**Kick-off: hand-cranked wire-rope winch for wet sites**

Boatyards, davit owners and sewage works keep sending back plated winches that have rusted within a few seasons. We want a hand winch that lifts, holds and lowers a load outdoors for years. It isn't for lifting people or for motor drive.

**Load and use**
- The davits and tripods it goes on are rated 544 kg (5.34 kN), so the winch must be too, on the first layer of rope.
- Proof load 8 kN, with no lasting set.
- Let go of the crank at any moment, lifting or lowering, and the load hangs. Long descents may include pauses.
- No more than 220 N at the handle at rated load, friction included.
- At least 35 mm of rope per crank turn on the first layer.

**Rope, fitted by the user**
- 5 mm, breaking load 16 kN, for the full load. The drum stores at least 8 m.
- 4 mm, breaking load 9 kN, for lifting up to 300 kg and for pulling at full rating.

**Fit**
- It bolts down with M8 bolts on a flat pad of 155 x 100 mm, which is drilled to suit. Pads sit on a post or at an edge, with free air beside and below.
- The body, crank aside, is at most 210 mm long and 180 mm high, because the davit arm folds over it. With the crank it is at most 310 mm wide.
- Mass no more than 4 kg, since one person carries it up a ladder.

**Surroundings**
- Salt spray, rain, sewage gas and grit. Washed down with a hose, seldom serviced.

**Business**
- 6,000 a year.
- Works cost no more than 130 euros, packed.

Processes and suppliers are open. Please bring a layout, the load path with numbers, and an honest list of what falls short.

The designer's answer:

## What 5.34 kN does to each shaft

With 5 mm rope on a 50 mm barrel, the load acts at 27.5 mm.

- Drum torque: 5.34 kN x 27.5 mm = 147 N m.
- Crank torque through 45:11 gears: 147 / 4.09 = 36 N m.
- Hand force on a 210 mm crank: 36 / 0.21 = 171 N, or about 190 N with a tenth lost in friction.
- Rope per turn: π x 55 / 4.09 = 42 mm.
- Mounting: the rope pulls 115.5 mm above the pad, and the far bolt row is 111 mm from the tipping edge, where the base's flat ends. That lifts 5.6 kN, or 1.9 kN on each of three bolts.

The proof load raises the torques and forces by half.

## Holding without a hand, and the layout round it

| Choice | Taken | Alternative, and why it loses |
|---|---|---|
| Holding | Screw-and-disc load brake | Worm drive: at 40% efficiency and 35 mm a turn it needs 354 N on the same crank. Plain ratchet: the pawl must be lifted to lower, and then nothing holds |
| Gearing | One pair, 4.09:1 | Two stages at 10:1: only 17 mm a turn |
| Barrel | 50 mm | 80 mm is kinder to rope, but needs 264 N before losses |
| Crank shaft | 40° below level from the drum axis | Level: base grows to 161 mm, off the pad. Straight below: body 190 mm high |
| Brake | Outside the wall, under a cover | Between the walls: frame about 108 mm wide, off the pad |
| Frame | One pressed tray | Plates welded together: jig and welding time on every frame, against the cost aim |
| Grip | One hand, 109 mm | Two hands, about 200 mm: 365 mm wide |

## A brake that the load tightens

The pinion rides on a five-start thread on the shaft, 20 mm across with 10 mm of lead. The load screws it toward the crank. It squeezes a pressure plate, a friction disc, the ratchet wheel, a second disc and a back-up plate against the shaft's collar. A pawl stops the wheel from turning back.

With friction of 0.35 at a mean radius of 18.6 mm, one disc resists 6.5 N m per kN of squeeze. The greased thread takes about 2.8 N m per kN. The squeeze is therefore 35.9 / (6.52 + 2.83) = 3.8 kN, or 2.3 MPa over a disc's whole face and 2.7 MPa where the pressure plate's hole narrows it. The disc outdoes the thread 2.3 times, so the brake holds by itself and needs no brake spring, except at light loads.

Cranking back unscrews the shaft a few degrees and the discs slip. If the drum overtakes the hand, the pinion screws in again. With no load, the pinion backs 27° against a washer and a heavy circlip, which then drive it.

The discs are 2 mm thick and are changed at 1 mm. The pinion follows them, and its overlap with the gear falls from 10 to 8 mm.

## From tooth to base

- **Pawl:** 36 N m at 27.4 mm is 1.3 kN. It goes through a 12 mm pin, riveted into the wall, to the base. The pin's tail in the wall is 12 mm as well: at proof load 2.0 kN bends it at 11.5 mm, which makes 133 MPa. A 10 mm tail would see about 230 MPa, just at yield.
- **Pinion and gear:** 36 N m at 16.5 mm is 2.2 kN at the teeth. Eleven teeth need a profile shift of at least 0.36 against undercut. The pinion has +0.4 and the gear -0.4, so the centres stay at 84 mm.
- **Shaft:** it runs in one bush in the plain wall and one in the brake cover, 115 mm apart. The teeth and the pawl's push together bend it with about 130 MPa at the circlip groove, 16.2 mm across. It turns under that load, so fatigue there, with the groove's notch, must still be worked out.
- **Barrel:** one layer presses on it with 5,340 / (25 x 5) = 43 MPa. A 10 mm wall then sees 135 MPa at its bore. With 4 mm rope at proof load that grows to 250 MPa, more than the 230 MPa at which plain 304 yields, so the barrel is duplex 2205, which yields at 450 MPa. A 5 mm wall would reach 445 MPa there, with nothing in hand.
- **Drum bearing:** a bronze sleeve is clamped between the walls by an M10 bolt, and the drum's hub turns on it.
- **Frame:** 5 mm sheet, with closed corners that tie the walls to the turned-up ends. Two of its five mounting holes lie between the drum's flanges, where a socket fits.

## Materials meant to survive salt, and how each is made

Plated steel is what rusts today. Using 316 throughout would cost more and couldn't be hardened. So 304 does the structure, duplex 2205 the barrel, and hardened 420 is kept for teeth, thread and brake faces, under grease or covers.

| Pieces | Material | Process | What it asks of the shape |
|---|---|---|---|
| Frame | 304 | Blank, press, trim, pierce, drill and tap | Inside radius of 4 mm; holes after forming |
| Drum flange, rope clamp | 304 | Blank, form, pierce | Generous radii |
| Gear flange, rating plate | 304 | Blank and pierce in one stroke; etch the plate's text | Flat |
| Barrel, hub | 2205 tube, 304 tube | Saw, then TIG weld with the flanges, the barrel with 2209 filler | Square ends, a vent |
| Drum gear | 420 | Cut, drill, mill, hob, harden | Riveted on, since 420 cracks when welded |
| Pinion, shaft | 420 | Turn, thread, mill flats, harden; hob the pinion, grind the shaft's journals | No shoulder in the hob's way |
| Brake plates, ratchet wheel, pawl | 420 | Fine blank, harden; grind the friction faces | Corner radii |
| Friction discs | Phenolic friction compound | Hot press | Flat rings |
| Sleeve and bushes | Phosphor bronze | Turn | Chamfers |
| Gear cover, brake cover | 304 | Draw, trim, pierce | Large radii |
| Crank arm | 304 | Blank, two bends | Holes clear of the bends |
| Pawl pin, grip pin | 304 | Cold head, turn the pawl pin's groove, rivet over | Shoulder and tail |
| Pawl spring | 301 wire | Wind and bend | |
| Grip | PP | Injection mould | Draft in the bore |

Bolts, nuts, washers, rivets and circlips are bought in stainless.

## Building it through a 44 mm hole

1. Weld the drum, rivet on its gear and fit the rope clamp.
2. Rivet the pawl pin into the crank-side wall, reaching it through a hole in the plain wall. The rating plate then covers that hole. Press in the wall bush.
3. Lower the drum, sleeve and gear cover between the walls and fit the axle bolt.
4. Load the shaft with the brake stack, grease its thread, and add the pinion, stop washer and circlip. Pass it through the crank-side wall: the 41.4 mm pinion clears the 44 mm opening. Fit its end washer and circlip.
5. Fit pawl, spring and circlip, then the brake cover with its bush, the shaft's outer washer and circlip, and the crank.
6. Grease the gears, keep the discs dry, and proof load.

## Against the brief

| Target | Verdict |
|---|---|
| 5.34 kN, first layer | Barrel met on paper: 135 MPa, or 167 MPa with 4 mm rope, against 450 MPa at yield. Not shown for the frame, the brake cover and the shaft's fatigue, which must be worked out |
| 8 kN, no lasting set | Missed in part. The barrel bore reaches 250 MPa with 4 mm rope (200 MPa with 5 mm), against 450 MPa at yield, and the pawl pin's tail 133 MPa, against 230 MPa. The brake cover isn't worked out, and the frame isn't cleared: with the rope at one end of the barrel, 4 mm sheet should yield in small spots at the wall's foot and beside one washer, with an estimated set of 0.01 mm. The 5 mm sheet cuts the bending stress by about a third; whether those spots still yield must be worked out, and the set tested |
| Load hangs when let go | Met on paper, 2.3 times; friction to be tested, also hosed wet, where it must stay above 0.15, or 0.20 if washing out the grease brings the thread's own friction to 0.2. Missed below about 5% of rated load, where the brake may not set: a torsion spring between shaft and pinion, yet to be sized, must screw the pinion against the discs |
| 220 N at the handle | 171 N before losses, about 190 N with them; to be tested |
| 35 mm a turn | Met: 42 mm |
| 8 m of 5 mm rope | Met: five layers of nine turns hold 10.6 m, and the flange stands 17 mm above them |
| Both ropes | Met for size: the clamp's grooves are 3.6 mm deep, less than either rope. Its hold isn't shown: at a friction of 0.1, four turns leave it 0.43 kN at rated load, to be tested |
| Pad 155 x 100 mm | Met: base 141 x 90 mm |
| Body 210 x 180 mm, width 310 mm | Met: 189 x 160 mm, width 274 mm |
| Mass 4 kg | Missed: about 4.6 kg, of which the frame is 1.2 kg and the drum with its gear 1.7 kg; a frame of 4 mm sheet would save 0.2 kg and still miss |
| Salt and sewage | To be tested; there are no seals, 420 resists less than 304, and the shaft's ends are exposed: seals and caps, or a more resistant steel, must be chosen before release |
| 130 euros | Not costed; it needs quotes for 6,000 a year, packing included. Served by 304 instead of 316, the pressed frame, a single gear pair and blanked brake parts; the duplex barrel and the 5 mm sheet add to it |

Trade-offs that stay open until they are mended or you agree to them:

- Four turns must stay on the drum, so the full load travels only about 0.9 m on the first layer. Above that, the load must be reduced, to 3.1 kN on the fifth layer. Is that enough for your davits?
- Each metre of full-load descent puts 5.3 kJ into about 0.18 kg of brake steel, some 65 K. Long descents need pauses, after 2 m at most; how long they last, and the discs' friction when hot, are to be tested.
- There is one pawl, and only its spring swings it into the teeth. A second spring, able to do it alone, must be added at the outer end of the pawl's pin; its force and where it hooks in are to be worked out.
- The shaft's second bearing sits in a bolted sheet cover. Whether its 2 mm sheet and four M6 bolts take the proof load without set is to be worked out.
- Rope wound on the wrong way has no brake, and nothing stops the drum at the rope's end. A sprung catch, held off by the fifth turn of rope, must stop a barer drum from turning back, which should cure both; its strength is to be worked out, and it is to be tried with loosely laid turns.
- Discs worn right through leave metal on metal, and whether the brake still holds then must be tested. At 1 mm each they add 72° to the crank's free swing, which is 27° when they are new. The rating plate says to change them once the swing, with the drum held, reaches a quarter turn.
- The crank swings below the base, so the winch needs the post or edge that the brief promises.

To the buyer: the model that follows still lacks the spring between shaft and pinion, the pawl's second spring and the drum's catch. It can't be released without them, nor before the frame, the brake cover and the shaft's groove are checked and seals and caps, or a more resistant steel, are chosen. Would 4.7 kg, or slightly more, do on your ladders?

design.py (build123d, millimetres) builds the pieces and their assembly, and ends with product, the parts list, where each made piece names the folder of its shop programs.

FILE: design.py
"""Stainless hand winch, 544 kg, with a screw-and-disc load brake.

Cranking screws the pinion against the discs and the ratchet wheel, and lifts 42 mm of 5 mm rope a turn on the first layer,
with 171 N at the grip before losses (about 190 N with them). The load keeps the pinion screwed tight while the pawl holds
the wheel; cranking back eases the discs and lowers, and the load's work heats them, so a load comes down 2 m at a time; the full load travels only 0.9 m, on the first layer.
The user fits the rope: 5 mm with a breaking load of 16 kN to lift the full load, or 4 mm to pull it or to lift 300 kg.
It runs in from -x over the top of the barrel, and four turns stay on; wound the other way it has no brake.
The crank swings below the base, so the winch is bolted to a post or at an edge.
"""
from math import acos, atan2, ceil, cos, degrees, dist, pi, radians, sin, tan

from build123d import *


def polar(r, angle, about=(0, 0)):
    return about[0] + r * cos(radians(angle)), about[1] + r * sin(radians(angle))


PLAY, RUN, PRESS, EDGE = 0.15, 0.1, 0.05, 0.5  # play in punched holes and in bushes, interference, chamfer

# Gears: 45 and 11 teeth give 4.09 : 1
MODULE, GEAR_TEETH, PINION_TEETH, SHIFT, PRESSURE_ANGLE = 3, 45, 11, 0.4, 20
GEAR_BACKLASH, PINION_BACKLASH = 0.35, 0.15  # together they take up the run-out of the welded reel
GEAR_D, PINION_D = MODULE * (GEAR_TEETH + 2 - 2 * SHIFT), MODULE * (PINION_TEETH + 2 + 2 * SHIFT)
GEAR_T, GEAR_BORE, PINION_W, PINION_HUB = 12, 94, 19.5, (26, 4)
RIVET_D, RIVET_HOLE, RIVET_R, RIVETS, RIVET_SINK = 5, 5.1, 55, 6, (10, 3)  # the heads are sunk in the gear, to pass the pawl pin

# Axes, as (x, z); y = 0 is the middle of the frame
AXLE, MESH = (0, 88), -40
SHAFT = polar(MODULE * (GEAR_TEETH + PINION_TEETH) / 2, MESH, AXLE)

# Frame: pressed in one piece; its closed corners tie the lips to the walls and stiffen the base round the bolts
FRAME_W, FRAME_T, BEND_R, PLAN_R = 90, 5, 4, 9.5  # width and thickness
OUTER, INNER = FRAME_W / 2, FRAME_W / 2 - FRAME_T
PEAK_R, WALL_END, WALL_SLOPE, CORNER_R = 14, 107, 18.5, 8
BASE_L, BASE_X, LIP_H, FOOT_R = 141, (WALL_END - PEAK_R) / 2, 11, 7
AXLE_HOLE, OPENING_D, M6_HOLE = 10.2, 44, 6.4  # the pinion passes through the opening in the crank-side wall
RIVETER_HOLE = 18  # behind the rating plate; lets the riveting tool reach the pawl pin
BOLT_D, BOLT_Z = 6, (14, 61)  # four M6 cover bolts, one with a nut that also holds the gear cover
NUT_BOLT, TAPPED = (97, BOLT_Z[1]), [(2, z) for z in BOLT_Z] + [(100, BOLT_Z[0])]  # three are tapped into the wall
COVER_BOLTS = [NUT_BOLT] + TAPPED
TAG_AT, TAG_W, TAG_H, TAG_T, TAG_R, TAG_PITCH, TAG_HOLE = (20, 41), 54, 62, 0.5, 1, (46, 54), 2.1
TAG_RIVETS = [(TAG_AT[0] + i * TAG_PITCH[0] / 2, TAG_AT[1] + j * TAG_PITCH[1] / 2) for i in (-1, 1) for j in (-1, 1)]

# Drum
FLANGE_D, FLANGE_T, FLARE_R, FLARE, FLARE_H, FLARE_BEND = 135, 2, 61, 40, 7, 4
ROPE_HOLE_D, ROPE_HOLE, CLAMP_AT, CLAMP_TURN = 15, polar(36, 147), polar(35, 101), 78
CLAMP_L, CLAMP_W, CLAMP_T, CLAMP_FLAT, CLAMP_RISE, CLAMP_R, M5_HOLE = 35, 19, 2.5, 13, 5.5, 4.5, 5.5
BARREL_D, BARREL_WALL, BARREL_L, BARREL_Y = 50, 10, 50, -27  # a layer of 5 mm rope at rated load squeezes the wall to 135 MPa
GEAR_FLANGE_D, VENT_D, VENT_R = 139, 4.5, 16.5
HUB_D, HUB_BORE, HUB_HOLE, FLOAT = 22, 15, 22.2, 0.3
GEAR_Y = BARREL_Y + BARREL_L + FLANGE_T

# Five holes for M8 bolts with 24 mm washers (ISO 7093): three take the uplift, two lie midway between the drum's flanges, where a socket fits
MOUNT_D, MOUNT_L, MOUNT_PITCH = 9.5, 99, 24
MOUNTS = [(BASE_X + MOUNT_L / 2, k * MOUNT_PITCH) for k in (-1, 0, 1)] + [(BASE_X - MOUNT_L / 2, BARREL_Y + (BARREL_L + k * MOUNT_PITCH) / 2) for k in (-1, 1)]

# Gear cover
GUARD_R, GUARD_EAR_R, GUARD_H, GUARD_T, GUARD_BEND = 72, 9.5, 18, 1, 2
GUARD_SLOT, GUARD_SLOT_TOP, GUARD_SLOT_R = (-12, 88), 70, 24  # open below, to pass over the pawl pin
GUARD_END = 44  # it ends at this height, to leave room for a socket on the mounting bolt
SLEEVE_D, SLEEVE_L = HUB_BORE - PLAY, 2 * INNER - GUARD_T  # clamped between the walls with the gear cover; the hub turns on it
HUB_L = SLEEVE_L - 2 * FLOAT

# Brake thread Tr 20 x 10 (P2): five starts, right hand, greased; at 9.5 degrees of lead it doesn't lock itself
THREAD_D, THREAD_PITCH, THREAD_LEAD, THREAD_ANGLE = 20, 2, 10, 30
SCREW_ROOT, NUT_BORE, NUT_ROOT = 17.5, THREAD_D - THREAD_PITCH, THREAD_D + RUN  # the pinion is centred on the screw's crests
SCREW_TIP, NUT_TIP = 0.7, 0.8  # width of the grooves' roots; they leave 0.2 of play between the flanks
RELEASE, EASE = 27, 4  # degrees that it unscrews: to its stop with new discs, and while a load is lowered

# Brake stack, from the pinion toward the crank; the rated load presses the discs with 3.8 kN, which is 2.3 MPa
DISC_D, DISC_T, SEAT_D, PLATE_T = 50, 2, 20, 4.8
SPIGOT, SPIGOT_L, DRIVE = (27.5, 24), 3.5, (25, 21)  # diameter, and size across two flats
SPIGOT_BORE = (20.5, 4.5)  # diameter and depth; it passes over the shaft's seat, so the pinion can follow the discs until both are gone
RATCHET_R, ROOT_R, RATCHET_TEETH, TOOTH_LAND, TOOTH_R = 29, 25.5, 18, 3, 0.8
RATCHET_BORE, RATCHET_BUSH_L = 24, 4.6
PLATE_Y = OUTER + 1.5
PINION_Y = PLATE_Y - PINION_W
RATCHET_Y = PLATE_Y + PLATE_T + DISC_T
BACKUP_Y = RATCHET_Y + PLATE_T + DISC_T

# Pawl: its pin stands on the tangent at the tooth that it catches
CATCH, PAWL_L, PAWL_T, PAWL_EYE, PAWL_NOSE, PAWL_NECK = 220, 30.5, 5, 12, 3.5, 9
PAWL_AT = polar(PAWL_L, CATCH - 90, polar(RATCHET_R, CATCH, SHAFT))
PIN_D, PIN_SHOULDER, PIN_TAIL, PIN_HEAD, PIN_END = 12, 16, 12, (16, 1.5), 17  # the head is flat, to clear the gear
PAWL_Y, PAWL_FLOAT, PAWL_LIFT = RATCHET_Y + 0.1, 0.6, 33.5  # a tooth lifts it by 6 degrees; only the cover stops it

# Pawl spring, wound round the pin's shoulder
WIRE_D, COIL_R, COIL_PITCH, COIL_SWEEP, COIL_START, COIL_GAP = 0.8, 9.5, 1.6, 934, 200, 0.7
SPRING_LEGS, SPRING_HOOKS, SPRING_LIP, HOOK_R, SPRING_HOLE = (14, 16.5), (6, 10.5), 6, 1.6, 3

# Brake cover and bushes (bore, seat, seat length, flange, flange thickness)
CUP_R, CUP_SPAN, CUP_H, CUP_T, CUP_BEND, CUP_ROOT, CUP_FOOT = 32, 26.5, 28, 2, 4, 3, 1
WALL_BUSH = (13, 17, 6, 25, 2)
COVER_BUSH = (20, 24, 4, 30, 3)

# Circlips to DIN 471, by shaft size (17 is of the heavy series): groove diameter, thickness, width at the back, lug height
CIRCLIPS = {12: (11.5, 1, 1.8, 3.3), 13: (12.4, 1, 2, 3.4), 17: (16.2, 1.5, 3.4, 5), 20: (19, 1.2, 2.6, 4)}
WASHER_T, SHIM_T, LOCK_WASHER_T, CLAMP_WASHER_T, HEAD_WASHER_T, GROOVE_PLAY = 2.5, 2, 1.6, 1.2, 4, 0.1
PIN_SEAT = PAWL_Y - OUTER
PIN_GROOVE = PIN_SEAT + PAWL_T + PAWL_FLOAT

# Shaft stations along y
SHAFT_START, SHAFT_END, CENTRE_HOLE = -54, 107, 4
STOP_D, STOP_WASHER_T, STEP_Y = 17, 1.5, -37  # thick from the wall bush on: the stop's groove bears 130 MPa of bending at rated load
END_FLOAT = (0.9, 0.1)  # outside the wall bush and the cover bush
STOP_WASHER_Y = PINION_Y - PINION_HUB[1] - THREAD_LEAD * RELEASE / 360 - STOP_WASHER_T
END_WASHER_Y = -OUTER - WALL_BUSH[4] - END_FLOAT[0] - WASHER_T
THREAD_Y = STOP_WASHER_Y + STOP_WASHER_T + FLOAT
NUT_START = THREAD_Y + THREAD_PITCH / 2 - THREAD_LEAD * MESH / 360 - PINION_Y  # where a ridge of the shaft lies on the pinion's +x
SEAT_Y = RATCHET_Y - DISC_T - 1  # the inner disc stays on its seat when the brake is open
COLLAR_D, COLLAR_Y, JOURNAL_Y = 28, BACKUP_Y + PLATE_T, 67.5
SHIM_Y = OUTER + CUP_H + COVER_BUSH[4] + END_FLOAT[1]
ARM_Y, ARM_T, ARM_DRIVE, NUT_D, NUT_PITCH = 82, 6, (19.5, 14), 12, 1.75  # a square of 14 with turned corners; M12 x 1.75
GROOVE_W = {size: clip[1] + GROOVE_PLAY for size, clip in CIRCLIPS.items()}
# Circlip grooves and thread reliefs (diameter, from y, width), and flats (size, from y, to y, count)
SHAFT_GROOVES = [(CIRCLIPS[size][0], y, GROOVE_W[size]) for size, y in ((13, END_WASHER_Y - GROOVE_W[13]), (STOP_D, STOP_WASHER_Y - GROOVE_W[STOP_D]), (20, SHIM_Y + SHIM_T))]
SHAFT_RELIEFS = [(SCREW_ROOT - 0.2, SEAT_Y - 4, 4), (9.5, ARM_Y + ARM_T - EDGE, 3)]
SHAFT_FLATS = [(DRIVE[1] - PLAY, BACKUP_Y, COLLAR_Y, 2), (ARM_DRIVE[1] - PLAY, ARM_Y, ARM_Y + ARM_T, 4)]

# Crank
CRANK_R, ARM_W, ARM_TIP, ARM_END_R, ARM_CORNER = 210, 24, 15, 22, 5
ARM_EYE, OFFSET, OFFSET_AT, OFFSET_ANGLE, OFFSET_R = 16, 15, 36, 30, 8
GRIP_L, GRIP_D, GRIP_END, GRIP_RIM, GRIP_GAP = 109, 22, 27, 4, 0.5
GRIP_BORES, GRIP_RECESS, RIBS, RIB_D, RIB_H = (14.3, 14.8, 16.6, 21), 3, 6, 6, 0.7
SPINDLE_D, SPINDLE_NECK, SPINDLE_HEAD, SPINDLE_TAIL = 14, (16.2, 4), (20, 2.5), 10  # the grip's pin
SPINDLE_RIVET, DIMPLE = (12, 1.5), (5, 1.5)
GRIP_Y, SPINDLE_L = ARM_Y + OFFSET + ARM_T, GRIP_L + 2 * GRIP_GAP - GRIP_RECESS - SPINDLE_NECK[1]


def belt(*circles):
    """The outline round circles (x, y, r), given anticlockwise."""
    pairs = list(zip(circles, circles[1:] + circles[:1]))
    ways = [degrees(atan2(b[1] - a[1], b[0] - a[0]) - acos((a[2] - b[2]) / dist(a[:2], b[:2]))) for a, b in pairs]
    with BuildSketch() as outline:
        with BuildLine():
            for k, (a, b) in enumerate(pairs):
                CenterArc(a[:2], a[2], ways[k - 1], (ways[k] - ways[k - 1]) % 360)
                Line(polar(a[2], ways[k], a), polar(b[2], ways[k], b))
        make_face()
    return outline.sketch


def double_d(d, flats, play=0):
    with BuildSketch() as section:
        Circle((d - play) / 2)
        Rectangle(flats - play, d, mode=Mode.INTERSECT)
    return section.sketch


def involute(teeth, shift, backlash):
    """A spur gear's outline, with a tooth on +x."""
    pitch_r, alpha = MODULE * teeth / 2, radians(PRESSURE_ANGLE)
    base, root, tip = pitch_r * cos(alpha), pitch_r + MODULE * (shift - 1.25), pitch_r + MODULE * (shift + 1)
    thick = MODULE * (pi / 2 + 2 * shift * tan(alpha)) - backlash
    radii = [base + (tip - base) * (k / 6) ** 2 for k in range(7)]
    flank = [(r, degrees(thick / 2 / pitch_r + tan(alpha) - alpha - tan(acos(base / r)) + acos(base / r))) for r in radii]
    foot, step = flank[0][1], 360 / teeth
    with BuildLine() as tooth:
        for side in (-1, 1):
            Line(polar(root, side * foot), polar(base, side * foot))
            Spline([polar(r, side * a) for r, a in flank])
        CenterArc((0, 0), tip, -flank[-1][1], 2 * flank[-1][1])
        CenterArc((0, 0), root, foot, step - 2 * foot)
    return Face(Wire([edge.rotate(Axis.Z, k * step) for k in range(teeth) for edge in tooth.edges()]))


def thread_grooves(root, tip, way, start, end):
    """The brake thread's grooves, a turn at a time; they open outward (way 1) or inward (-1), and one lies on +x at z = start."""
    depth = 0.75 * THREAD_PITCH
    half = [(root / 2, tip / 2), (root / 2 + way * depth, tip / 2 + depth * tan(radians(THREAD_ANGLE / 2)))]
    with BuildPart() as turn:
        with BuildSketch(Plane.XZ):
            Polygon(half + [(r, -z) for r, z in half[::-1]], align=None)
        sweep(path=Edge.make_helix(THREAD_LEAD, THREAD_LEAD, root / 2), is_frenet=True)
    return [Pos(0, 0, start + k * THREAD_PITCH) * turn.part for k in range(-THREAD_LEAD // THREAD_PITCH - 1, ceil((end - start) / THREAD_PITCH) + 1)]


def wall_outline():
    """The frame seen along the axle: the wall flares at its foot into the two lips."""
    top = lambda x: (x, AXLE[1] + PEAK_R / cos(radians(WALL_SLOPE)) - x * tan(radians(WALL_SLOPE)))
    feet = [(x, LIP_H) for x in (WALL_END, -PEAK_R)]
    with BuildSketch() as wall:
        Polygon(feet[0], top(WALL_END), top(-PEAK_R), feet[1], align=None)
        with Locations((BASE_X, LIP_H)):
            Rectangle(BASE_L + 2 * EDGE, LIP_H + EDGE, align=(Align.CENTER, Align.MAX))
        for at, r in ((top(-PEAK_R), PEAK_R), (top(WALL_END), CORNER_R), (feet[0], FOOT_R), (feet[1], FOOT_R)):
            fillet(wall.vertices().sort_by_distance(at)[0], r)
    return wall.sketch


def tray_form(inset=0, height=AXLE[1] + 2 * PEAK_R):
    """The frame's outer face as a solid, or with inset its inner face."""
    with BuildPart() as form:
        with BuildSketch(Plane.XY.offset(inset)), Locations((BASE_X, 0)):
            RectangleRounded(BASE_L - 2 * inset, FRAME_W - 2 * inset, PLAN_R - inset)
        extrude(amount=height - inset)
        fillet(form.edges().group_by(Axis.Z)[0], BEND_R + FRAME_T - inset)
    return form.part


def spring_anchor():
    """The hole in the wall, against whose side the spring's fixed hook bears."""
    foot = polar(COIL_R - (SPRING_HOLE - WIRE_D) / 2, COIL_START, PAWL_AT)
    return polar(SPRING_LEGS[0], COIL_START + 90, foot)


def make_frame():
    with BuildPart() as frame:
        add(tray_form())
        add(tray_form(FRAME_T), mode=Mode.SUBTRACT)
        with BuildSketch(Plane.XZ):
            add(wall_outline())
        extrude(amount=FRAME_W, both=True, mode=Mode.INTERSECT)
        with BuildSketch(), Locations(MOUNTS):
            Circle(MOUNT_D / 2)
        extrude(amount=FRAME_T, mode=Mode.SUBTRACT)
        near = [([AXLE], AXLE_HOLE), ([SHAFT], WALL_BUSH[1]), ([PAWL_AT], RIVETER_HOLE), (TAG_RIVETS, TAG_HOLE)]
        far = [([AXLE], AXLE_HOLE), ([SHAFT], OPENING_D), ([PAWL_AT], PIN_TAIL), ([spring_anchor()], SPRING_HOLE), ([NUT_BOLT], M6_HOLE), (TAPPED, BOLT_D)]
        for holes, depth in ((near, OUTER), (far, -OUTER)):
            with BuildSketch(Plane.XZ):
                for places, d in holes:
                    with Locations(places):
                        Circle(d / 2)
            extrude(amount=depth, mode=Mode.SUBTRACT)
    return frame.part


def make_rating_plate():
    """Its etched text, not drawn here, says to change the discs once the crank swings a quarter turn with the drum held."""
    with BuildPart() as plate:
        with BuildSketch():
            RectangleRounded(TAG_W, TAG_H, TAG_R)
            with GridLocations(*TAG_PITCH, 2, 2):
                Circle(TAG_HOLE / 2, mode=Mode.SUBTRACT)
        extrude(amount=TAG_T)
    return plate.part


def flange_line():
    with BuildLine() as middle:
        FilletPolyline((0, FLANGE_T / 2), (FLARE_R, FLANGE_T / 2), (FLARE_R + 2 * FLARE_H, FLANGE_T / 2 + 2 * FLARE_H * tan(radians(FLARE))), radius=FLARE_BEND + FLANGE_T / 2)
    return middle.wire()


def sheet_section(middle, t):
    """The section of a formed sheet about its middle line, with square ends."""
    with BuildSketch() as section:
        with BuildLine():
            sides = [middle.offset_2d(t / 2, side=side, closed=False) for side in (Side.LEFT, Side.RIGHT)]
            add(sides)
            for end in (middle @ 0, middle @ 1):
                Line(*(side.vertices().sort_by_distance(end)[0] for side in sides))
        make_face()
    return section.sketch


def make_drum_flange():
    with BuildPart() as flange:
        with BuildSketch(Plane.XZ):
            add(sheet_section(flange_line(), FLANGE_T))
        revolve(axis=Axis.Z)
        Cylinder(FLANGE_D / 2, 2 * FLARE_H, mode=Mode.INTERSECT)
        for place, d in (((0, 0), HUB_HOLE), (ROPE_HOLE, ROPE_HOLE_D), (CLAMP_AT, M5_HOLE)):
            with Locations(place):
                Hole(d / 2)
    return flange.part


def make_ring(d, bore, length):
    """Tubes, washers and friction discs."""
    with BuildPart() as ring:
        with BuildSketch():
            Circle(d / 2)
            Circle(bore / 2, mode=Mode.SUBTRACT)
        extrude(amount=length)
    return ring.part


def make_barrel():
    return make_ring(BARREL_D, BARREL_D - 2 * BARREL_WALL, BARREL_L)


def make_hub():
    return make_ring(HUB_D, HUB_BORE, HUB_L)


def make_axle_sleeve():
    with BuildPart() as sleeve:
        add(make_ring(SLEEVE_D, AXLE_HOLE, SLEEVE_L))
        chamfer(sleeve.edges().filter_by(GeomType.CIRCLE).group_by(SortBy.RADIUS)[-1], EDGE)
    return sleeve.part


def make_gear_flange():
    with BuildPart() as flange:
        add(make_ring(GEAR_FLANGE_D, HUB_HOLE, FLANGE_T))
        with PolarLocations(RIVET_R, RIVETS):
            Hole(RIVET_HOLE / 2)
        with Locations((VENT_R, 0)):  # vents the welded barrel
            Hole(VENT_D / 2)
    return flange.part


def make_drum_gear():
    with BuildPart() as gear:
        with BuildSketch():
            add(involute(GEAR_TEETH, -SHIFT, GEAR_BACKLASH))
            Circle(GEAR_BORE / 2, mode=Mode.SUBTRACT)
            with PolarLocations(RIVET_R, RIVETS):
                Circle(RIVET_HOLE / 2, mode=Mode.SUBTRACT)
        extrude(amount=GEAR_T)
        with BuildSketch(), PolarLocations(RIVET_R, RIVETS):
            Circle(RIVET_SINK[0] / 2)
        extrude(amount=RIVET_SINK[1], mode=Mode.SUBTRACT)
    return gear.part


def clamp_line():
    flat, end, z = CLAMP_FLAT / 2, CLAMP_L / 2, CLAMP_T / 2
    half = [(flat, z), ((flat + end) / 2, z + CLAMP_RISE), (end, z)]
    with BuildLine() as middle:
        FilletPolyline([(-x, y) for x, y in half[::-1]] + half, radius=CLAMP_R)
    return middle.wire()


def make_rope_clamp():
    """Its two grooves are 3.6 deep, so the screw squeezes both strands of a 4 or 5 mm rope."""
    with BuildPart() as clamp:
        with BuildSketch(Plane.XZ):
            add(sheet_section(clamp_line(), CLAMP_T))
        extrude(amount=CLAMP_W / 2, both=True)
        with BuildSketch():
            RectangleRounded(CLAMP_L + CLAMP_T, CLAMP_W, CLAMP_T)
        extrude(amount=2 * CLAMP_RISE, mode=Mode.INTERSECT)
        Hole(M5_HOLE / 2)
    return clamp.part


def guard_outline(grow=0):
    return belt((*AXLE, GUARD_R + grow), *((NUT_BOLT[0], z, GUARD_EAR_R + grow) for z in (GUARD_END - GUARD_EAR_R, NUT_BOLT[1])))

def guard_form(inset=0, height=GUARD_H):
    """The gear cover as a solid, or with inset the room in it."""
    with BuildPart() as form:
        with BuildSketch(Plane.XY.offset(inset)):
            add(guard_outline(-inset))
        extrude(amount=height - inset)
        fillet(form.edges().group_by(Axis.Z)[0], GUARD_BEND + GUARD_T - inset)
    return form.part


def make_gear_cover():
    with BuildPart() as cover:
        add(guard_form())
        add(guard_form(GUARD_T), mode=Mode.SUBTRACT)
        with BuildSketch() as opening:
            with Locations((sum(GUARD_SLOT) / 2, 0)):
                RectangleRounded(GUARD_SLOT[1] - GUARD_SLOT[0], 2 * GUARD_SLOT_TOP, GUARD_SLOT_R)
            with Locations((GUARD_SLOT[1], 0)):
                Rectangle(2 * GUARD_SLOT_R, 2 * GUARD_END)
            fillet(opening.vertices().sort_by_distance((GUARD_SLOT[1], GUARD_END))[0], GUARD_BEND - EDGE)
        extrude(amount=GUARD_H, mode=Mode.SUBTRACT)
        for place, d in ((AXLE, AXLE_HOLE), (NUT_BOLT, M6_HOLE)):
            with Locations(place):
                Hole(d / 2)
    return cover.part

def cup_form(inset=0):
    """The brake cover's outer face, or with inset its inner face, as a solid that stands on a slab."""
    with BuildPart() as form:
        with BuildSketch(Plane.XY.offset(inset - CUP_T)), Locations((SHAFT[0] - CUP_SPAN / 2, SHAFT[1])):
            Rectangle(6 * CUP_R, 5 * CUP_R)
        extrude(amount=CUP_H)
        with BuildSketch(Plane.XY.offset(inset - CUP_T)), Locations((SHAFT[0] - CUP_SPAN / 2, SHAFT[1])):
            SlotCenterToCenter(CUP_SPAN, 2 * (CUP_R - inset))
        extrude(amount=CUP_T - CUP_H)
        fillet(form.edges().group_by(Axis.Z)[0], CUP_BEND + CUP_T - inset)
        fillet(form.faces().filter_by(Axis.Z).sort_by(Axis.Z)[1].inner_wires()[0].edges(), CUP_ROOT + inset)
    return form.part


def make_brake_cover():
    left, top = TAPPED[0][0] - CORNER_R, BOLT_Z[1] + CORNER_R
    with BuildPart() as cover:
        with BuildSketch(), Locations((left, CUP_FOOT)):
            RectangleRounded(WALL_END - left, top - CUP_FOOT, CORNER_R, align=Align.MIN)
        extrude(amount=-CUP_H)
        add(cup_form(), mode=Mode.INTERSECT)
        add(cup_form(CUP_T), mode=Mode.SUBTRACT)
        with Locations(SHAFT):
            Hole(COVER_BUSH[1] / 2)
        with Locations(COVER_BOLTS):
            Hole(M6_HOLE / 2)
    return cover.part


def make_bush(bore, seat, length, flange, thick):
    with BuildPart() as bush:
        Cylinder(flange / 2, thick, align=(Align.CENTER, Align.CENTER, Align.MAX))
        Cylinder((seat + PRESS) / 2, length, align=(Align.CENTER, Align.CENTER, Align.MIN))
        chamfer(bush.edges().group_by(Axis.Z)[0] + bush.edges().group_by(Axis.Z)[-1], EDGE)
        Hole(bore / 2)
    return bush.part


def make_wall_bush():
    return make_bush(*WALL_BUSH)


def make_cover_bush():
    return make_bush(*COVER_BUSH)


def shaft_profile():
    """(diameter, y) from the plain end to the crank end, without the grooves."""
    end, stop, crest, seat, journal = WALL_BUSH[0] - RUN, STOP_D - RUN / 2, THREAD_D - PLAY, SEAT_D - RUN, COVER_BUSH[0] - RUN
    flats_end = ARM_Y + ARM_T - EDGE
    return [(end - 2 * EDGE, SHAFT_START), (end, SHAFT_START + EDGE), (end, STEP_Y), (stop, STEP_Y + 4), (stop, THREAD_Y), (crest, THREAD_Y + 2.5),
            (crest, SEAT_Y - 2), (seat, SEAT_Y), (seat, BACKUP_Y + EDGE), (DRIVE[0] - PLAY, BACKUP_Y + EDGE), (DRIVE[0] - PLAY, COLLAR_Y),
            (COLLAR_D, COLLAR_Y), (COLLAR_D, JOURNAL_Y), (journal, JOURNAL_Y), (journal, ARM_Y), (ARM_DRIVE[0] - PLAY, ARM_Y),
            (ARM_DRIVE[0] - PLAY, flats_end), (NUT_D, flats_end), (NUT_D, SHAFT_END - 1.25), (NUT_D - 2.5, SHAFT_END)]


def make_shaft():
    with BuildPart() as shaft:
        with BuildSketch(Plane.XZ):
            Polygon((0, SHAFT_START + CENTRE_HOLE / 2), (CENTRE_HOLE / 2, SHAFT_START), *((d / 2, y) for d, y in shaft_profile()), (0, SHAFT_END), align=None)
            for d, y, width in SHAFT_GROOVES + SHAFT_RELIEFS:
                with Locations((d / 2, y)):
                    Rectangle(COLLAR_D, width, align=Align.MIN, mode=Mode.SUBTRACT)
        revolve(axis=Axis.Z)
        relief = Plane.XY.offset(SEAT_Y - EDGE)
        crank_end = shaft.part.split(relief)
        split(bisect_by=relief, keep=Keep.BOTTOM)
        add(thread_grooves(SCREW_ROOT, SCREW_TIP, 1, THREAD_Y, SEAT_Y), mode=Mode.SUBTRACT)
        add(crank_end)
        for size, start, end, count in SHAFT_FLATS:
            with Locations((0, 0, (start + end) / 2)), PolarLocations((size + COLLAR_D) / 2, count):
                Box(COLLAR_D, COLLAR_D, end - start, mode=Mode.SUBTRACT)
    return shaft.part


def make_pinion():
    bottom, top, narrow, wide = -PINION_HUB[1], PINION_W + SPIGOT_L, NUT_BORE / 2, SPIGOT_BORE[0] / 2
    floor = top - SPIGOT_BORE[1]
    with BuildPart() as pinion:
        with BuildSketch():
            add(involute(PINION_TEETH, SHIFT, PINION_BACKLASH))
        extrude(amount=PINION_W)
        with BuildSketch(Plane.XY.offset(PINION_W)):
            add(double_d(*SPIGOT, PLAY))
        extrude(amount=SPIGOT_L)
        Cylinder(PINION_HUB[0] / 2, PINION_HUB[1], align=(Align.CENTER, Align.CENTER, Align.MAX))
        fillet(pinion.faces().filter_by(Axis.Z).sort_by(Axis.Z)[1].inner_wires()[0].edges(), EDGE)
        with BuildSketch(Plane.XZ):
            Polygon((0, bottom), (wide, bottom), (narrow, bottom + wide - narrow), (narrow, floor - wide + narrow), (wide, floor), (wide, top), (0, top), align=None)
        revolve(axis=Axis.Z, mode=Mode.SUBTRACT)
        add(thread_grooves(NUT_ROOT, NUT_TIP, -1, NUT_START, PINION_W), mode=Mode.SUBTRACT)
    return pinion.part


def make_brake_plate(hole):
    with BuildPart() as plate:
        with BuildSketch():
            Circle(DISC_D / 2)
            add(double_d(*hole), mode=Mode.SUBTRACT)
        extrude(amount=PLATE_T)
    return plate.part


def make_pressure_plate():
    return make_brake_plate(SPIGOT)


def make_backup_plate():
    return make_brake_plate(DRIVE)


def make_friction_disc():
    return make_ring(DISC_D, SEAT_D + 2 * PLAY, DISC_T)


def make_ratchet_wheel():
    angles = [k * 360 / RATCHET_TEETH for k in range(RATCHET_TEETH)]
    with BuildPart() as wheel:
        with BuildSketch() as teeth:
            Polygon([p for a in angles for p in (polar(ROOT_R, a), polar(RATCHET_R, a), polar(RATCHET_R, a + TOOTH_LAND))], align=None)
            fillet(teeth.vertices(), TOOTH_R)
            Circle(RATCHET_BORE / 2, mode=Mode.SUBTRACT)
        extrude(amount=PLATE_T)
    return wheel.part


def make_ratchet_bush():
    """The shaft turns in it while the wheel stands; it runs dry, between the discs."""
    with BuildPart() as bush:
        add(make_ring(RATCHET_BORE + PRESS, SEAT_D, RATCHET_BUSH_L))
        chamfer(bush.edges().group_by(Axis.Z)[-1].sort_by(SortBy.RADIUS)[-1], EDGE)
    return bush.part


def make_pawl():
    """The nose lies along +y, with the wheel on its -x side."""
    with BuildPart() as pawl:
        with BuildSketch() as outline:
            Circle(PAWL_EYE)
            Polygon(polar(PAWL_EYE, 18), (PAWL_NOSE, PAWL_L), (ROOT_R - RATCHET_R, PAWL_L), (0, PAWL_L - PAWL_NECK), polar(PAWL_EYE, 115), align=None)
            fillet(outline.vertices().filter_by_position(Axis.Y, PAWL_L - 1, PAWL_L + 1), TOOTH_R)
            fillet(outline.vertices().filter_by_position(Axis.Y, PAWL_EYE / 2, PAWL_L - PAWL_NECK), PAWL_NOSE)
            Circle((PIN_D + PLAY) / 2, mode=Mode.SUBTRACT)
        extrude(amount=PAWL_T)
    return pawl.part


def stack(z, *steps):
    """A round piece of steps (diameter, length), from z upward."""
    with BuildPart() as piece:
        for d, length in steps:
            with BuildSketch(Plane.XY.offset(z)):
                Circle(d / 2)
            extrude(amount=length)
            z += length
    return piece.part


def make_pawl_pin():
    """As riveted: the tail has swollen to fill its hole."""
    groove, width = CIRCLIPS[PIN_D][0], GROOVE_W[PIN_D]
    with BuildPart() as pin:
        add(stack(-FRAME_T - PIN_HEAD[1], PIN_HEAD, (PIN_TAIL, FRAME_T), (PIN_SHOULDER, PIN_SEAT), (PIN_D - RUN, PIN_GROOVE - PIN_SEAT),
                  (groove, width), (PIN_D - RUN, PIN_END - PIN_GROOVE - width)))
        chamfer(pin.edges().group_by(Axis.Z)[0] + pin.edges().group_by(Axis.Z)[-1], EDGE)
    return pin.part


def make_pawl_spring():
    """One hook stands in the wall, the other bears on the pawl's back and is kept there by a lip over its face; lifting the pawl winds the coil tighter."""
    with BuildPart() as spring:
        with BuildLine() as path:
            coil = Helix(COIL_PITCH, COIL_PITCH * COIL_SWEEP / 360, COIL_R)
            for end, way, leg, hook in zip((0, 1), (-1, 1), SPRING_LEGS, SPRING_HOOKS):
                along = Vector((coil % end).X, (coil % end).Y) * way
                corner = coil @ end + along * leg
                tip = corner + (0, 0, way * hook)
                lip = [tip - along * SPRING_LIP] if end else []
                FilletPolyline(coil @ end, corner, tip, *lip, radius=HOOK_R)
        with BuildSketch(Plane(path.wire() @ 0, z_dir=path.wire() % 0)):
            Circle(WIRE_D / 2)
        sweep(path=path.wire())
    return spring.part


def arm_outline(length):
    with BuildSketch() as outline:
        with Locations((0, length + ARM_TIP - ARM_END_R)):
            Circle(ARM_END_R)
            Rectangle(ARM_W, length + ARM_TIP - ARM_END_R, align=(Align.CENTER, Align.MAX))
        Rectangle(ARM_W, 3 * length, mode=Mode.INTERSECT)
        Circle(ARM_EYE)
        fillet(outline.vertices().filter_by_position(Axis.Y, 1, 2 * length), ARM_CORNER)
        RectangleRounded(ARM_DRIVE[1], ARM_DRIVE[1], 2 * PLAY, mode=Mode.SUBTRACT)
        with Locations((0, length)):
            Circle(SPINDLE_TAIL / 2, mode=Mode.SUBTRACT)
    return outline.sketch


def make_crank_arm():
    run = OFFSET / tan(radians(OFFSET_ANGLE))
    with BuildLine() as middle:
        FilletPolyline((-ARM_EYE, -ARM_T / 2), (OFFSET_AT, -ARM_T / 2), (OFFSET_AT + run, -ARM_T / 2 - OFFSET), (CRANK_R + ARM_TIP, -ARM_T / 2 - OFFSET), radius=OFFSET_R + ARM_T / 2)
    with BuildPart() as arm:
        with BuildSketch(Plane.YZ):
            add(sheet_section(middle.wire(), ARM_T))
        extrude(amount=ARM_W, both=True)
        with BuildSketch():
            add(arm_outline(CRANK_R))
        extrude(amount=-OFFSET - ARM_T, mode=Mode.INTERSECT)
    return arm.part


def make_grip_pin():
    """As riveted: the punch leaves a dimple in the tail."""
    with BuildPart() as pin:
        add(stack(-ARM_T - SPINDLE_RIVET[1], SPINDLE_RIVET, (SPINDLE_TAIL, ARM_T), (SPINDLE_D, SPINDLE_L), SPINDLE_NECK, SPINDLE_HEAD))
        chamfer(pin.edges().group_by(Axis.Z)[0] + pin.edges().group_by(Axis.Z)[-1], EDGE)
        with Locations((0, 0, -ARM_T - SPINDLE_RIVET[1])):
            Cone(DIMPLE[0] / 2, 0, DIMPLE[1], align=(Align.CENTER, Align.CENTER, Align.MIN), mode=Mode.SUBTRACT)
    return pin.part


def grip_bore():
    """It runs on the pin's shank at the arm, and on the pin's neck at the far end."""
    eye, narrow, wide, recess = (d / 2 for d in GRIP_BORES)
    with BuildPart() as bore:
        with BuildSketch(Plane.XZ):
            Polygon((0, 0), (eye, 0), (eye, GRIP_RIM - 1), (narrow, GRIP_RIM), (wide, GRIP_L - GRIP_RECESS), (recess, GRIP_L - GRIP_RECESS), (recess, GRIP_L), (0, GRIP_L), align=None)
        revolve(axis=Axis.Z)
    return bore.part


def make_grip():
    with BuildPart() as grip:
        with BuildSketch(Plane.XZ) as outside:
            half = [(0, 0), (GRIP_END / 2, 0), (GRIP_END / 2, GRIP_RIM - 1), (GRIP_D / 2, GRIP_RIM + 1)]
            Polygon(half + [(r, GRIP_L - z) for r, z in half[::-1]], align=None)
            fillet(outside.vertices().filter_by_position(Axis.X, 1, GRIP_END), 1)
        revolve(axis=Axis.Z)
        with BuildSketch(Plane.XY.offset(GRIP_RIM / 2)), PolarLocations((GRIP_D - RIB_D) / 2 + RIB_H, RIBS):
            Circle(RIB_D / 2)
        extrude(amount=GRIP_L - GRIP_RIM)
        add(grip_bore(), mode=Mode.SUBTRACT)
    return grip.part


# Standard parts

def make_hexagon(flats, height):
    with BuildPart() as hexagon:
        Cylinder(flats * 0.58, height, align=(Align.CENTER, Align.CENTER, Align.MIN))
        chamfer(hexagon.edges().filter_by(GeomType.CIRCLE), flats * 0.08)
        with BuildSketch():
            RegularPolygon(flats / 2, 6, major_radius=False)
        extrude(amount=height, mode=Mode.INTERSECT)
    return hexagon.part


def make_bolt(d, length, flats, height):
    with BuildPart() as bolt:
        add(stack(-length, (d, length)))
        chamfer(bolt.edges().group_by(Axis.Z)[0], 0.6)
        add(make_hexagon(flats, height))
    return bolt.part


def make_nut(d, flats, height, collar=0):
    with BuildPart() as nut:
        add(make_hexagon(flats, height))
        if collar:
            with Locations((0, 0, height)):
                Cone(flats * 0.47, flats * 0.4, collar, align=(Align.CENTER, Align.CENTER, Align.MIN))
        Hole(d / 2)
    return nut.part


def make_button_screw(d, length, head, height, key):
    with BuildPart() as screw:
        add(stack(-length, (d, length), (head, height)))
        fillet(screw.edges().group_by(Axis.Z)[-1], height * 0.85)
        with BuildSketch(Plane.XY.offset(height)):
            RegularPolygon(key / 2, 6, major_radius=False)
        extrude(amount=-height * 0.7, mode=Mode.SUBTRACT)
    return screw.part


def make_rivet(d, grip):
    with BuildPart() as rivet:
        with BuildSketch(Plane.XZ):
            with BuildLine():
                rim = Polyline((0.875 * d, 0), (d / 2, 0), (d / 2, -grip), (0.875 * d, -grip))
                axis = Line((0, 0.6 * d), (0, -grip - 0.6 * d))
                for end in (0, 1):
                    TangentArc(axis @ end, rim @ end, tangent=(1, 0))
            make_face()
        revolve(axis=Axis.Z)
    return rivet.part


def make_lock_washer(d, bore, t):
    with BuildPart() as washer:
        add(make_ring(d, bore, t))
        Box(d, t / 2, 2 * t, align=(Align.MIN, Align.CENTER, Align.CENTER), mode=Mode.SUBTRACT)
    return washer.part


def make_circlip(size):
    groove, t, back, lug = CIRCLIPS[size]
    with BuildPart() as clip:
        with BuildSketch():
            with Locations((0, back / 4)):
                Circle(groove / 2 + back * 0.75)
            with PolarLocations((groove + lug) / 2, 2, -112, 44, endpoint=True):
                Circle(lug * 0.6)
                Circle(lug / 4, mode=Mode.SUBTRACT)
            Circle(groove / 2, mode=Mode.SUBTRACT)
            Rectangle(lug * 0.7, size, align=(Align.CENTER, Align.MAX), mode=Mode.SUBTRACT)
        extrude(amount=t)
    return clip.part


def front(at, y, turn=0):
    """A place at (x, z) and y, with the piece's z toward the plain wall."""
    return Location((at[0], y, at[1]), (90, 0, turn))


def back(at, y, turn=0):
    """The same, with the piece's z toward the crank."""
    return Location((at[0], y, at[1]), (-90, 0, -turn))


if __name__ == "__main__":
    CLAMP = (AXLE[0] + CLAMP_AT[0], AXLE[1] + CLAMP_AT[1])
    CLAMP_Y, GRIP_AT, BOLT_Y = BARREL_Y - FLANGE_T, (SHAFT[0], SHAFT[1] + CRANK_R), OUTER + CUP_T
    disc, washer, cover_washer = make_friction_disc(), make_ring(24, 13, WASHER_T), make_lock_washer(11.8, 6.4, LOCK_WASHER_T)
    gear_rivet, tag_rivet, short_bolt = make_rivet(RIVET_D, FLANGE_T + GEAR_T - RIVET_SINK[1]), make_rivet(2, TAG_T + FRAME_T), make_bolt(BOLT_D, 10, 10, 4)
    assembly = Compound(children=[
        make_frame(),  # Frame-1
        front(TAG_AT, -OUTER) * make_rating_plate(),  # Rating plate-1
        *[front(p, -OUTER - TAG_T) * tag_rivet for p in TAG_RIVETS],  # Plate rivet
        back(SHAFT, -OUTER) * make_wall_bush(),  # Wall bush-1
        front(AXLE, BARREL_Y) * make_drum_flange(),  # Drum flange-1
        back(AXLE, BARREL_Y) * make_barrel(),  # Barrel-1
        back(AXLE, FLOAT - INNER) * make_hub(),  # Hub-1
        front(AXLE, GEAR_Y, MESH) * make_gear_flange(),  # Gear flange-1
        front(AXLE, GEAR_Y + GEAR_T, MESH) * make_drum_gear(),  # Drum gear-1
        *[front(polar(RIVET_R, MESH + k * 360 / RIVETS, AXLE), GEAR_Y - FLANGE_T) * gear_rivet for k in range(RIVETS)],  # Gear rivet
        front(CLAMP, CLAMP_Y, CLAMP_TURN) * make_rope_clamp(),  # Rope clamp-1
        back(CLAMP, BARREL_Y) * make_button_screw(5, 12, 9.5, 2.75, 3),  # Clamp screw-1
        front(CLAMP, CLAMP_Y - CLAMP_T) * make_lock_washer(9.2, 5.3, CLAMP_WASHER_T),  # Clamp washer-1
        front(CLAMP, CLAMP_Y - CLAMP_T - CLAMP_WASHER_T) * make_nut(5, 8, 4.7),  # Clamp nut-1
        back(AXLE, -INNER) * make_axle_sleeve(),  # Axle sleeve-1
        front((0, 0), INNER) * make_gear_cover(),  # Gear cover-1
        back(AXLE, OUTER) * make_ring(25, 10.5, HEAD_WASHER_T),  # Head washer-1
        back(AXLE, OUTER + HEAD_WASHER_T) * make_bolt(10, 110, 16, 6.4),  # Axle bolt-1
        front(AXLE, -OUTER) * make_ring(20, 10.5, 2),  # Axle washer-1
        front(AXLE, -OUTER - 2, 30) * make_nut(10, 16, 8.4, 3),  # Axle nut-1
        back(SHAFT, 0) * make_shaft(),  # Shaft-1
        back(SHAFT, PINION_Y, MESH) * make_pinion(),  # Pinion-1
        back(SHAFT, PLATE_Y, MESH) * make_pressure_plate(),  # Pressure plate-1
        *[back(SHAFT, y - DISC_T) * disc for y in (RATCHET_Y, BACKUP_Y)],  # Friction disc
        front(SHAFT, RATCHET_Y + PLATE_T, CATCH) * make_ratchet_wheel(),  # Ratchet wheel-1
        back(SHAFT, RATCHET_Y + (PLATE_T - RATCHET_BUSH_L) / 2) * make_ratchet_bush(),  # Ratchet bush-1
        back(SHAFT, BACKUP_Y) * make_backup_plate(),  # Backup plate-1
        back(SHAFT, STOP_WASHER_Y) * make_ring(24, STOP_D, STOP_WASHER_T),  # Stop washer-1
        front(SHAFT, STOP_WASHER_Y) * make_circlip(STOP_D),  # Stop circlip-1

        back(SHAFT, END_WASHER_Y) * washer,  # Shaft washer-1
        front(SHAFT, END_WASHER_Y) * make_circlip(13),  # Shaft circlip-1
        back(PAWL_AT, OUTER) * make_pawl_pin(),  # Pawl pin-1
        back(PAWL_AT, OUTER + COIL_GAP, COIL_START) * make_pawl_spring(),  # Pawl spring-1
        front(PAWL_AT, PAWL_Y + PAWL_T, CATCH) * make_pawl(),  # Pawl-1
        back(PAWL_AT, OUTER + PIN_GROOVE) * make_circlip(12),  # Pawl circlip-1
        front((0, 0), OUTER) * make_brake_cover(),  # Brake cover-1
        front(SHAFT, OUTER + CUP_H) * make_cover_bush(),  # Cover bush-1
        *[back(p, BOLT_Y) * cover_washer for p in COVER_BOLTS],  # Cover washer
        *[back(p, BOLT_Y + LOCK_WASHER_T) * short_bolt for p in TAPPED],  # Short bolt
        back(NUT_BOLT, BOLT_Y + LOCK_WASHER_T) * make_bolt(BOLT_D, 16, 10, 4),  # Long bolt-1
        front(NUT_BOLT, INNER - GUARD_T) * make_nut(BOLT_D, 10, 5.2),  # Cover nut-1

        back(SHAFT, SHIM_Y) * make_ring(28, 20, SHIM_T),  # Journal washer-1
        back(SHAFT, SHIM_Y + SHIM_T) * make_circlip(20),  # Journal circlip-1
        front(SHAFT, ARM_Y) * make_crank_arm(),  # Crank arm-1
        back(SHAFT, ARM_Y + ARM_T) * washer,  # Crank washer-1
        back(SHAFT, ARM_Y + ARM_T + WASHER_T) * make_nut(NUT_D, 18, 10.8, 3.6),  # Crank nut-1
        back(GRIP_AT, GRIP_Y) * make_grip_pin(),  # Grip pin-1
        back(GRIP_AT, GRIP_Y + GRIP_GAP) * make_grip(),  # Grip-1
    ])

    def made(name, material="stainless steel 304", finish="stainless steel", **more):
        return {name: {"folder": name.lower().replace(" ", "_"), "material": material, "finish": finish, **more}}

    def bought(name, size, **more):
        return {name: {"bought": size, "material": "stainless steel 304", "finish": "stainless steel", **more}}

    def copies(name, count):
        return [f"{name}-{k + 1}" for k in range(count)]

    def put(way, travel, *names):
        return [{"put": name if isinstance(name, list) else [name], "from": way, "travel": travel} for name in names]

    def hinge(name, on, at, y, **more):
        return {"name": name, "type": "hinge", "on": on, "moves": name, "at": [at[0], y, at[1]], "axis": NEAR, **more}

    NEAR, FAR, UP = [0, -1, 0], [0, 1, 0], [0, 0, 1]
    HARD, SPRINGY, BRONZE = "stainless steel 420", "stainless spring steel 301", ("phosphor bronze", "bronze")
    thread = lambda d, pitch, a, b: {"male": True, "d": d, "pitch": pitch, "from": [0, 0, a], "to": [0, 0, b]}
    tapped = [{"male": False, "d": BOLT_D, "pitch": 1, "from": [x, OUTER, z], "to": [x, INNER, z]} for x, z in TAPPED]
    tip_fixed = polar(SPRING_LEGS[0], COIL_START + 90, polar(COIL_R, COIL_START, PAWL_AT))
    tip_pawl = polar(SPRING_LEGS[1], COIL_START - COIL_SWEEP - 90, polar(COIL_R, COIL_START - COIL_SWEEP, PAWL_AT))
    off_x, off_z = polar(1, COIL_START - COIL_SWEEP - 90)
    product = {
        "name": "Stainless hand winch with load brake, 544 kg",
        "yearly": 6000,
        "pieces": {
            **made("Frame", threads=tapped), **made("Rating plate"), **made("Barrel", "duplex stainless steel 2205"), **made("Drum flange"), **made("Hub"),
            **made("Gear flange"), **made("Drum gear", HARD), **made("Rope clamp"), **made("Gear cover"), **made("Brake cover"),
            **made("Axle sleeve", *BRONZE), **made("Wall bush", *BRONZE), **made("Cover bush", *BRONZE), **made("Ratchet bush", *BRONZE),
            **made("Shaft", HARD, threads=[thread(NUT_D, NUT_PITCH, ARM_Y + ARM_T + WASHER_T, SHAFT_END)]), **made("Pinion", HARD),
            **made("Pressure plate", HARD), **made("Backup plate", HARD), **made("Ratchet wheel", HARD), **made("Pawl", HARD), **made("Pawl pin", set=True),
            **made("Friction disc", "bakelite", "#4a3528 plastic"),  # asbestos-free friction compound on phenolic resin, friction 0.35
            **made("Pawl spring", SPRINGY, flexible=True),
            **made("Crank arm"), **made("Grip pin", set=True), **made("Grip", "PP", "black plastic"),
            **bought("Plate rivet", "RIVET 2x5.5"), **bought("Gear rivet", "RIVET 5x11"),
            **bought("Clamp screw", "ISO7380 M5x12"), **bought("Clamp washer", "split lock washer DIN 127 B5", material=SPRINGY), **bought("Clamp nut", "ISO4032 M5"),
            **bought("Axle bolt", "hexagon bolt ISO 4014 M10x110", threads=[thread(10, 1.5, -84, -110)]), **bought("Head washer", "thick washer DIN 7349 M10"),
            **bought("Axle washer", "ISO7089 M10"), **bought("Axle nut", "ISO7040 M10"),
            **bought("Long bolt", "ISO4017 M6x16"), **bought("Short bolt", "ISO4017 M6x10"), **bought("Cover washer", "split lock washer DIN 127 B6", material=SPRINGY),
            **bought("Cover nut", "ISO4032 M6"), **bought("Stop washer", "support washer DIN 988 17x24x1.5", material=SPRINGY),
            **bought("Shaft washer", "ISO7089 M12"), **bought("Journal washer", "support washer DIN 988 20x28x2"),  # the M12 washer's bore of 13 runs on the shaft
            **bought("Crank washer", "ISO7089 M12"), **bought("Crank nut", "ISO7040 M12"),
            **bought("Shaft circlip", "circlip DIN 471 13x1", material=SPRINGY, flexible=True), **bought("Pawl circlip", "circlip DIN 471 12x1", material=SPRINGY, flexible=True),
            **bought("Journal circlip", "circlip DIN 471 20x1.2", material=SPRINGY, flexible=True),
            **bought("Stop circlip", "circlip DIN 471 17x1.5, heavy series", material=SPRINGY),  # rated 18 kN; cranking back with 170 N puts 9 kN on it
        },
        "bodies": {  # the friction discs and the washers under circlips are loose, and the brake plates slide on their flats; each goes with a neighbour
            "frame": ["Frame-1"],
            "drum": ["Drum flange-1", "Barrel-1", "Hub-1", "Gear flange-1", "Drum gear-1", *copies("Gear rivet", RIVETS), "Rope clamp-1", "Clamp screw-1", "Clamp washer-1", "Clamp nut-1"],
            "shaft": ["Shaft-1", "Backup plate-1", "Stop washer-1", "Stop circlip-1", "Shaft washer-1", "Shaft circlip-1", "Journal washer-1", "Journal circlip-1",
                      "Crank arm-1", "Crank washer-1", "Crank nut-1", "Grip pin-1"],
            "pinion": ["Pinion-1", "Pressure plate-1"], "ratchet": ["Ratchet wheel-1", "Ratchet bush-1", *copies("Friction disc", 2)], "pawl": ["Pawl-1"], "grip": ["Grip-1"],
        },
        "joins": [
            *[[tube, flange, "weld"] for tube in ("Barrel-1", "Hub-1") for flange in ("Drum flange-1", "Gear flange-1")],  # TIG fillets
            ["Wall bush-1", "Frame-1", "press"], ["Cover bush-1", "Brake cover-1", "press"], ["Ratchet bush-1", "Ratchet wheel-1", "press"],
            ["Pawl pin-1", "Frame-1", "stake"], ["Grip pin-1", "Crank arm-1", "stake"],
            *[[c, "Shaft-1", "snap"] for c in ("Shaft circlip-1", "Stop circlip-1", "Journal circlip-1")], ["Pawl circlip-1", "Pawl pin-1", "snap"],
        ],
        "joints": [
            hinge("crank", "frame", SHAFT, 0, moves="pinion", holds_by=["Pawl-1", "Ratchet wheel-1"]),  # positive lifts; the pawl holds it through the discs
            hinge("drum", "frame", AXLE, 0),
            hinge("release", "pinion", SHAFT, PINION_Y, moves="shaft", type="screw", pitch=THREAD_LEAD, range=[-RELEASE, 0], holds_by=["Pressure plate-1", "Friction disc-1"]),
            hinge("ratchet", "shaft", SHAFT, RATCHET_Y, holds_by=["Friction disc-2", "Backup plate-1"]),
            hinge("pawl", "frame", PAWL_AT, PAWL_Y, range=[-PAWL_LIFT, 0]),
            hinge("grip", "shaft", GRIP_AT, GRIP_Y),
        ],
        "stops": [{"joint": "release", "at": -RELEASE, "between": ["Pinion-1", "Stop washer-1"]}, {"joint": "pawl", "at": -PAWL_LIFT, "between": ["Pawl-1", "Brake cover-1"]}],
        "couples": [{"follows": "drum", "drive": "crank", "ratio": -PINION_TEETH / GEAR_TEETH, "between": ["Drum gear-1", "Pinion-1"]}],
        "followers": [{"joint": "pawl", "between": ["Pawl-1", "Ratchet wheel-1"], "toward": 1}],
        "springs": [{"copy": "Pawl spring-1", "from": ["frame", [tip_fixed[0], OUTER - 2, tip_fixed[1]]], "to": ["pawl", [tip_pawl[0], PAWL_Y + 3, tip_pawl[1]]]}],
        "order": [
            {"group": "reel", "steps": [{"put": ["Hub-1"]}, *put(FAR, 30, "Gear flange-1"), *put(NEAR, 70, "Barrel-1", "Drum flange-1"), *put(FAR, 30, "Drum gear-1", copies("Gear rivet", RIVETS)),
                                        *put(FAR, 20, "Clamp screw-1"), *put(NEAR, 20, "Rope clamp-1", "Clamp washer-1", "Clamp nut-1"), *put(NEAR, 90, "Axle sleeve-1"), *put(FAR, 30, "Gear cover-1")]},
            {"group": "wheel", "steps": [{"put": ["Ratchet wheel-1"]}, *put(NEAR, 15, "Ratchet bush-1")]},
            {"group": "drive", "steps": [{"put": ["Pinion-1"]}, *put(FAR, 15, "Pressure plate-1")]},
            {"group": "brake", "steps": [{"put": ["Shaft-1"]}, *put(NEAR, 125, "Backup plate-1", "Friction disc-2", "@wheel", "Friction disc-1"),
                                        {"put": ["@drive"], "path": [[0, -3 * THREAD_LEAD, 0], [0, -80, 0]], "lead": THREAD_LEAD, "at": [SHAFT[0], 0, SHAFT[1]]},
                                        *put(NEAR, 85, "Stop washer-1", "Stop circlip-1")]},
            {"group": "catch", "steps": [{"put": ["Pawl-1"]}, *put([off_x, 0, off_z], 40, "Pawl spring-1")]},
            {"group": "cover", "steps": [{"put": ["Brake cover-1"]}, *put(FAR, 15, "Cover bush-1")]},
            {"group": "handle", "steps": [{"put": ["Grip pin-1"]}, *put(NEAR, 125, "Grip-1"), *put(NEAR, 15, "Crank arm-1")]},
            {"put": ["Frame-1"]}, *put(FAR, 20, "Pawl pin-1"), *put(NEAR, 15, "Wall bush-1", "Rating plate-1", copies("Plate rivet", 4)),
            *put(UP, 130, "@reel"), *put(FAR, 120, "Head washer-1", "Axle bolt-1"), *put(NEAR, 25, "Axle washer-1", "Axle nut-1"),
            *put(FAR, 120, "@brake"), *put(NEAR, 15, "Shaft washer-1", "Shaft circlip-1"), *put(FAR, 25, "@catch", "Pawl circlip-1"),
            *put(FAR, 65, "@cover"), *put(FAR, 25, copies("Cover washer", 4), copies("Short bolt", 3), "Long bolt-1"),
            {"put": ["Cover nut-1"], "path": [[0, -25, 0], [0, 0, 70]]},
            *put(FAR, 35, "Journal washer-1", "Journal circlip-1", "@handle", "Crank washer-1", "Crank nut-1"),
        ],
        "show": [{"move": {"crank": 720, "grip": -720}, "seconds": 3.2, "steady": True},
                 {"move": {"release": -EASE, "ratchet": EASE, "grip": EASE - 720}, "seconds": 0.4},
                 {"move": {"crank": 360, "ratchet": 360 + EASE, "grip": EASE - 360}, "seconds": 2, "steady": True},
                 {"move": {"release": 0, "ratchet": 360, "grip": -360}, "seconds": 0.4}],
        "carries": [{"on": ["Barrel-1"], "newtons": 5340, "way": [-1, 0, 0]}],  # the rope pulls at a tangent; its torque stands under loads
        "stands": False, "mounted": ["Frame-1"],
        "spec": {"size": [189, 274, 259], "grams": 4600,
                 "work": [{"drive": "crank", "by": "arm", "out": "drum", "travel": 360 * PINION_TEETH / GEAR_TEETH, "newtons": 147000}],
                 "loads": [{"joint": "drum", "newton_metres": 147}, {"on": "Grip-1", "newtons": 250, "way": [-1, 0, 0]}]},
    }
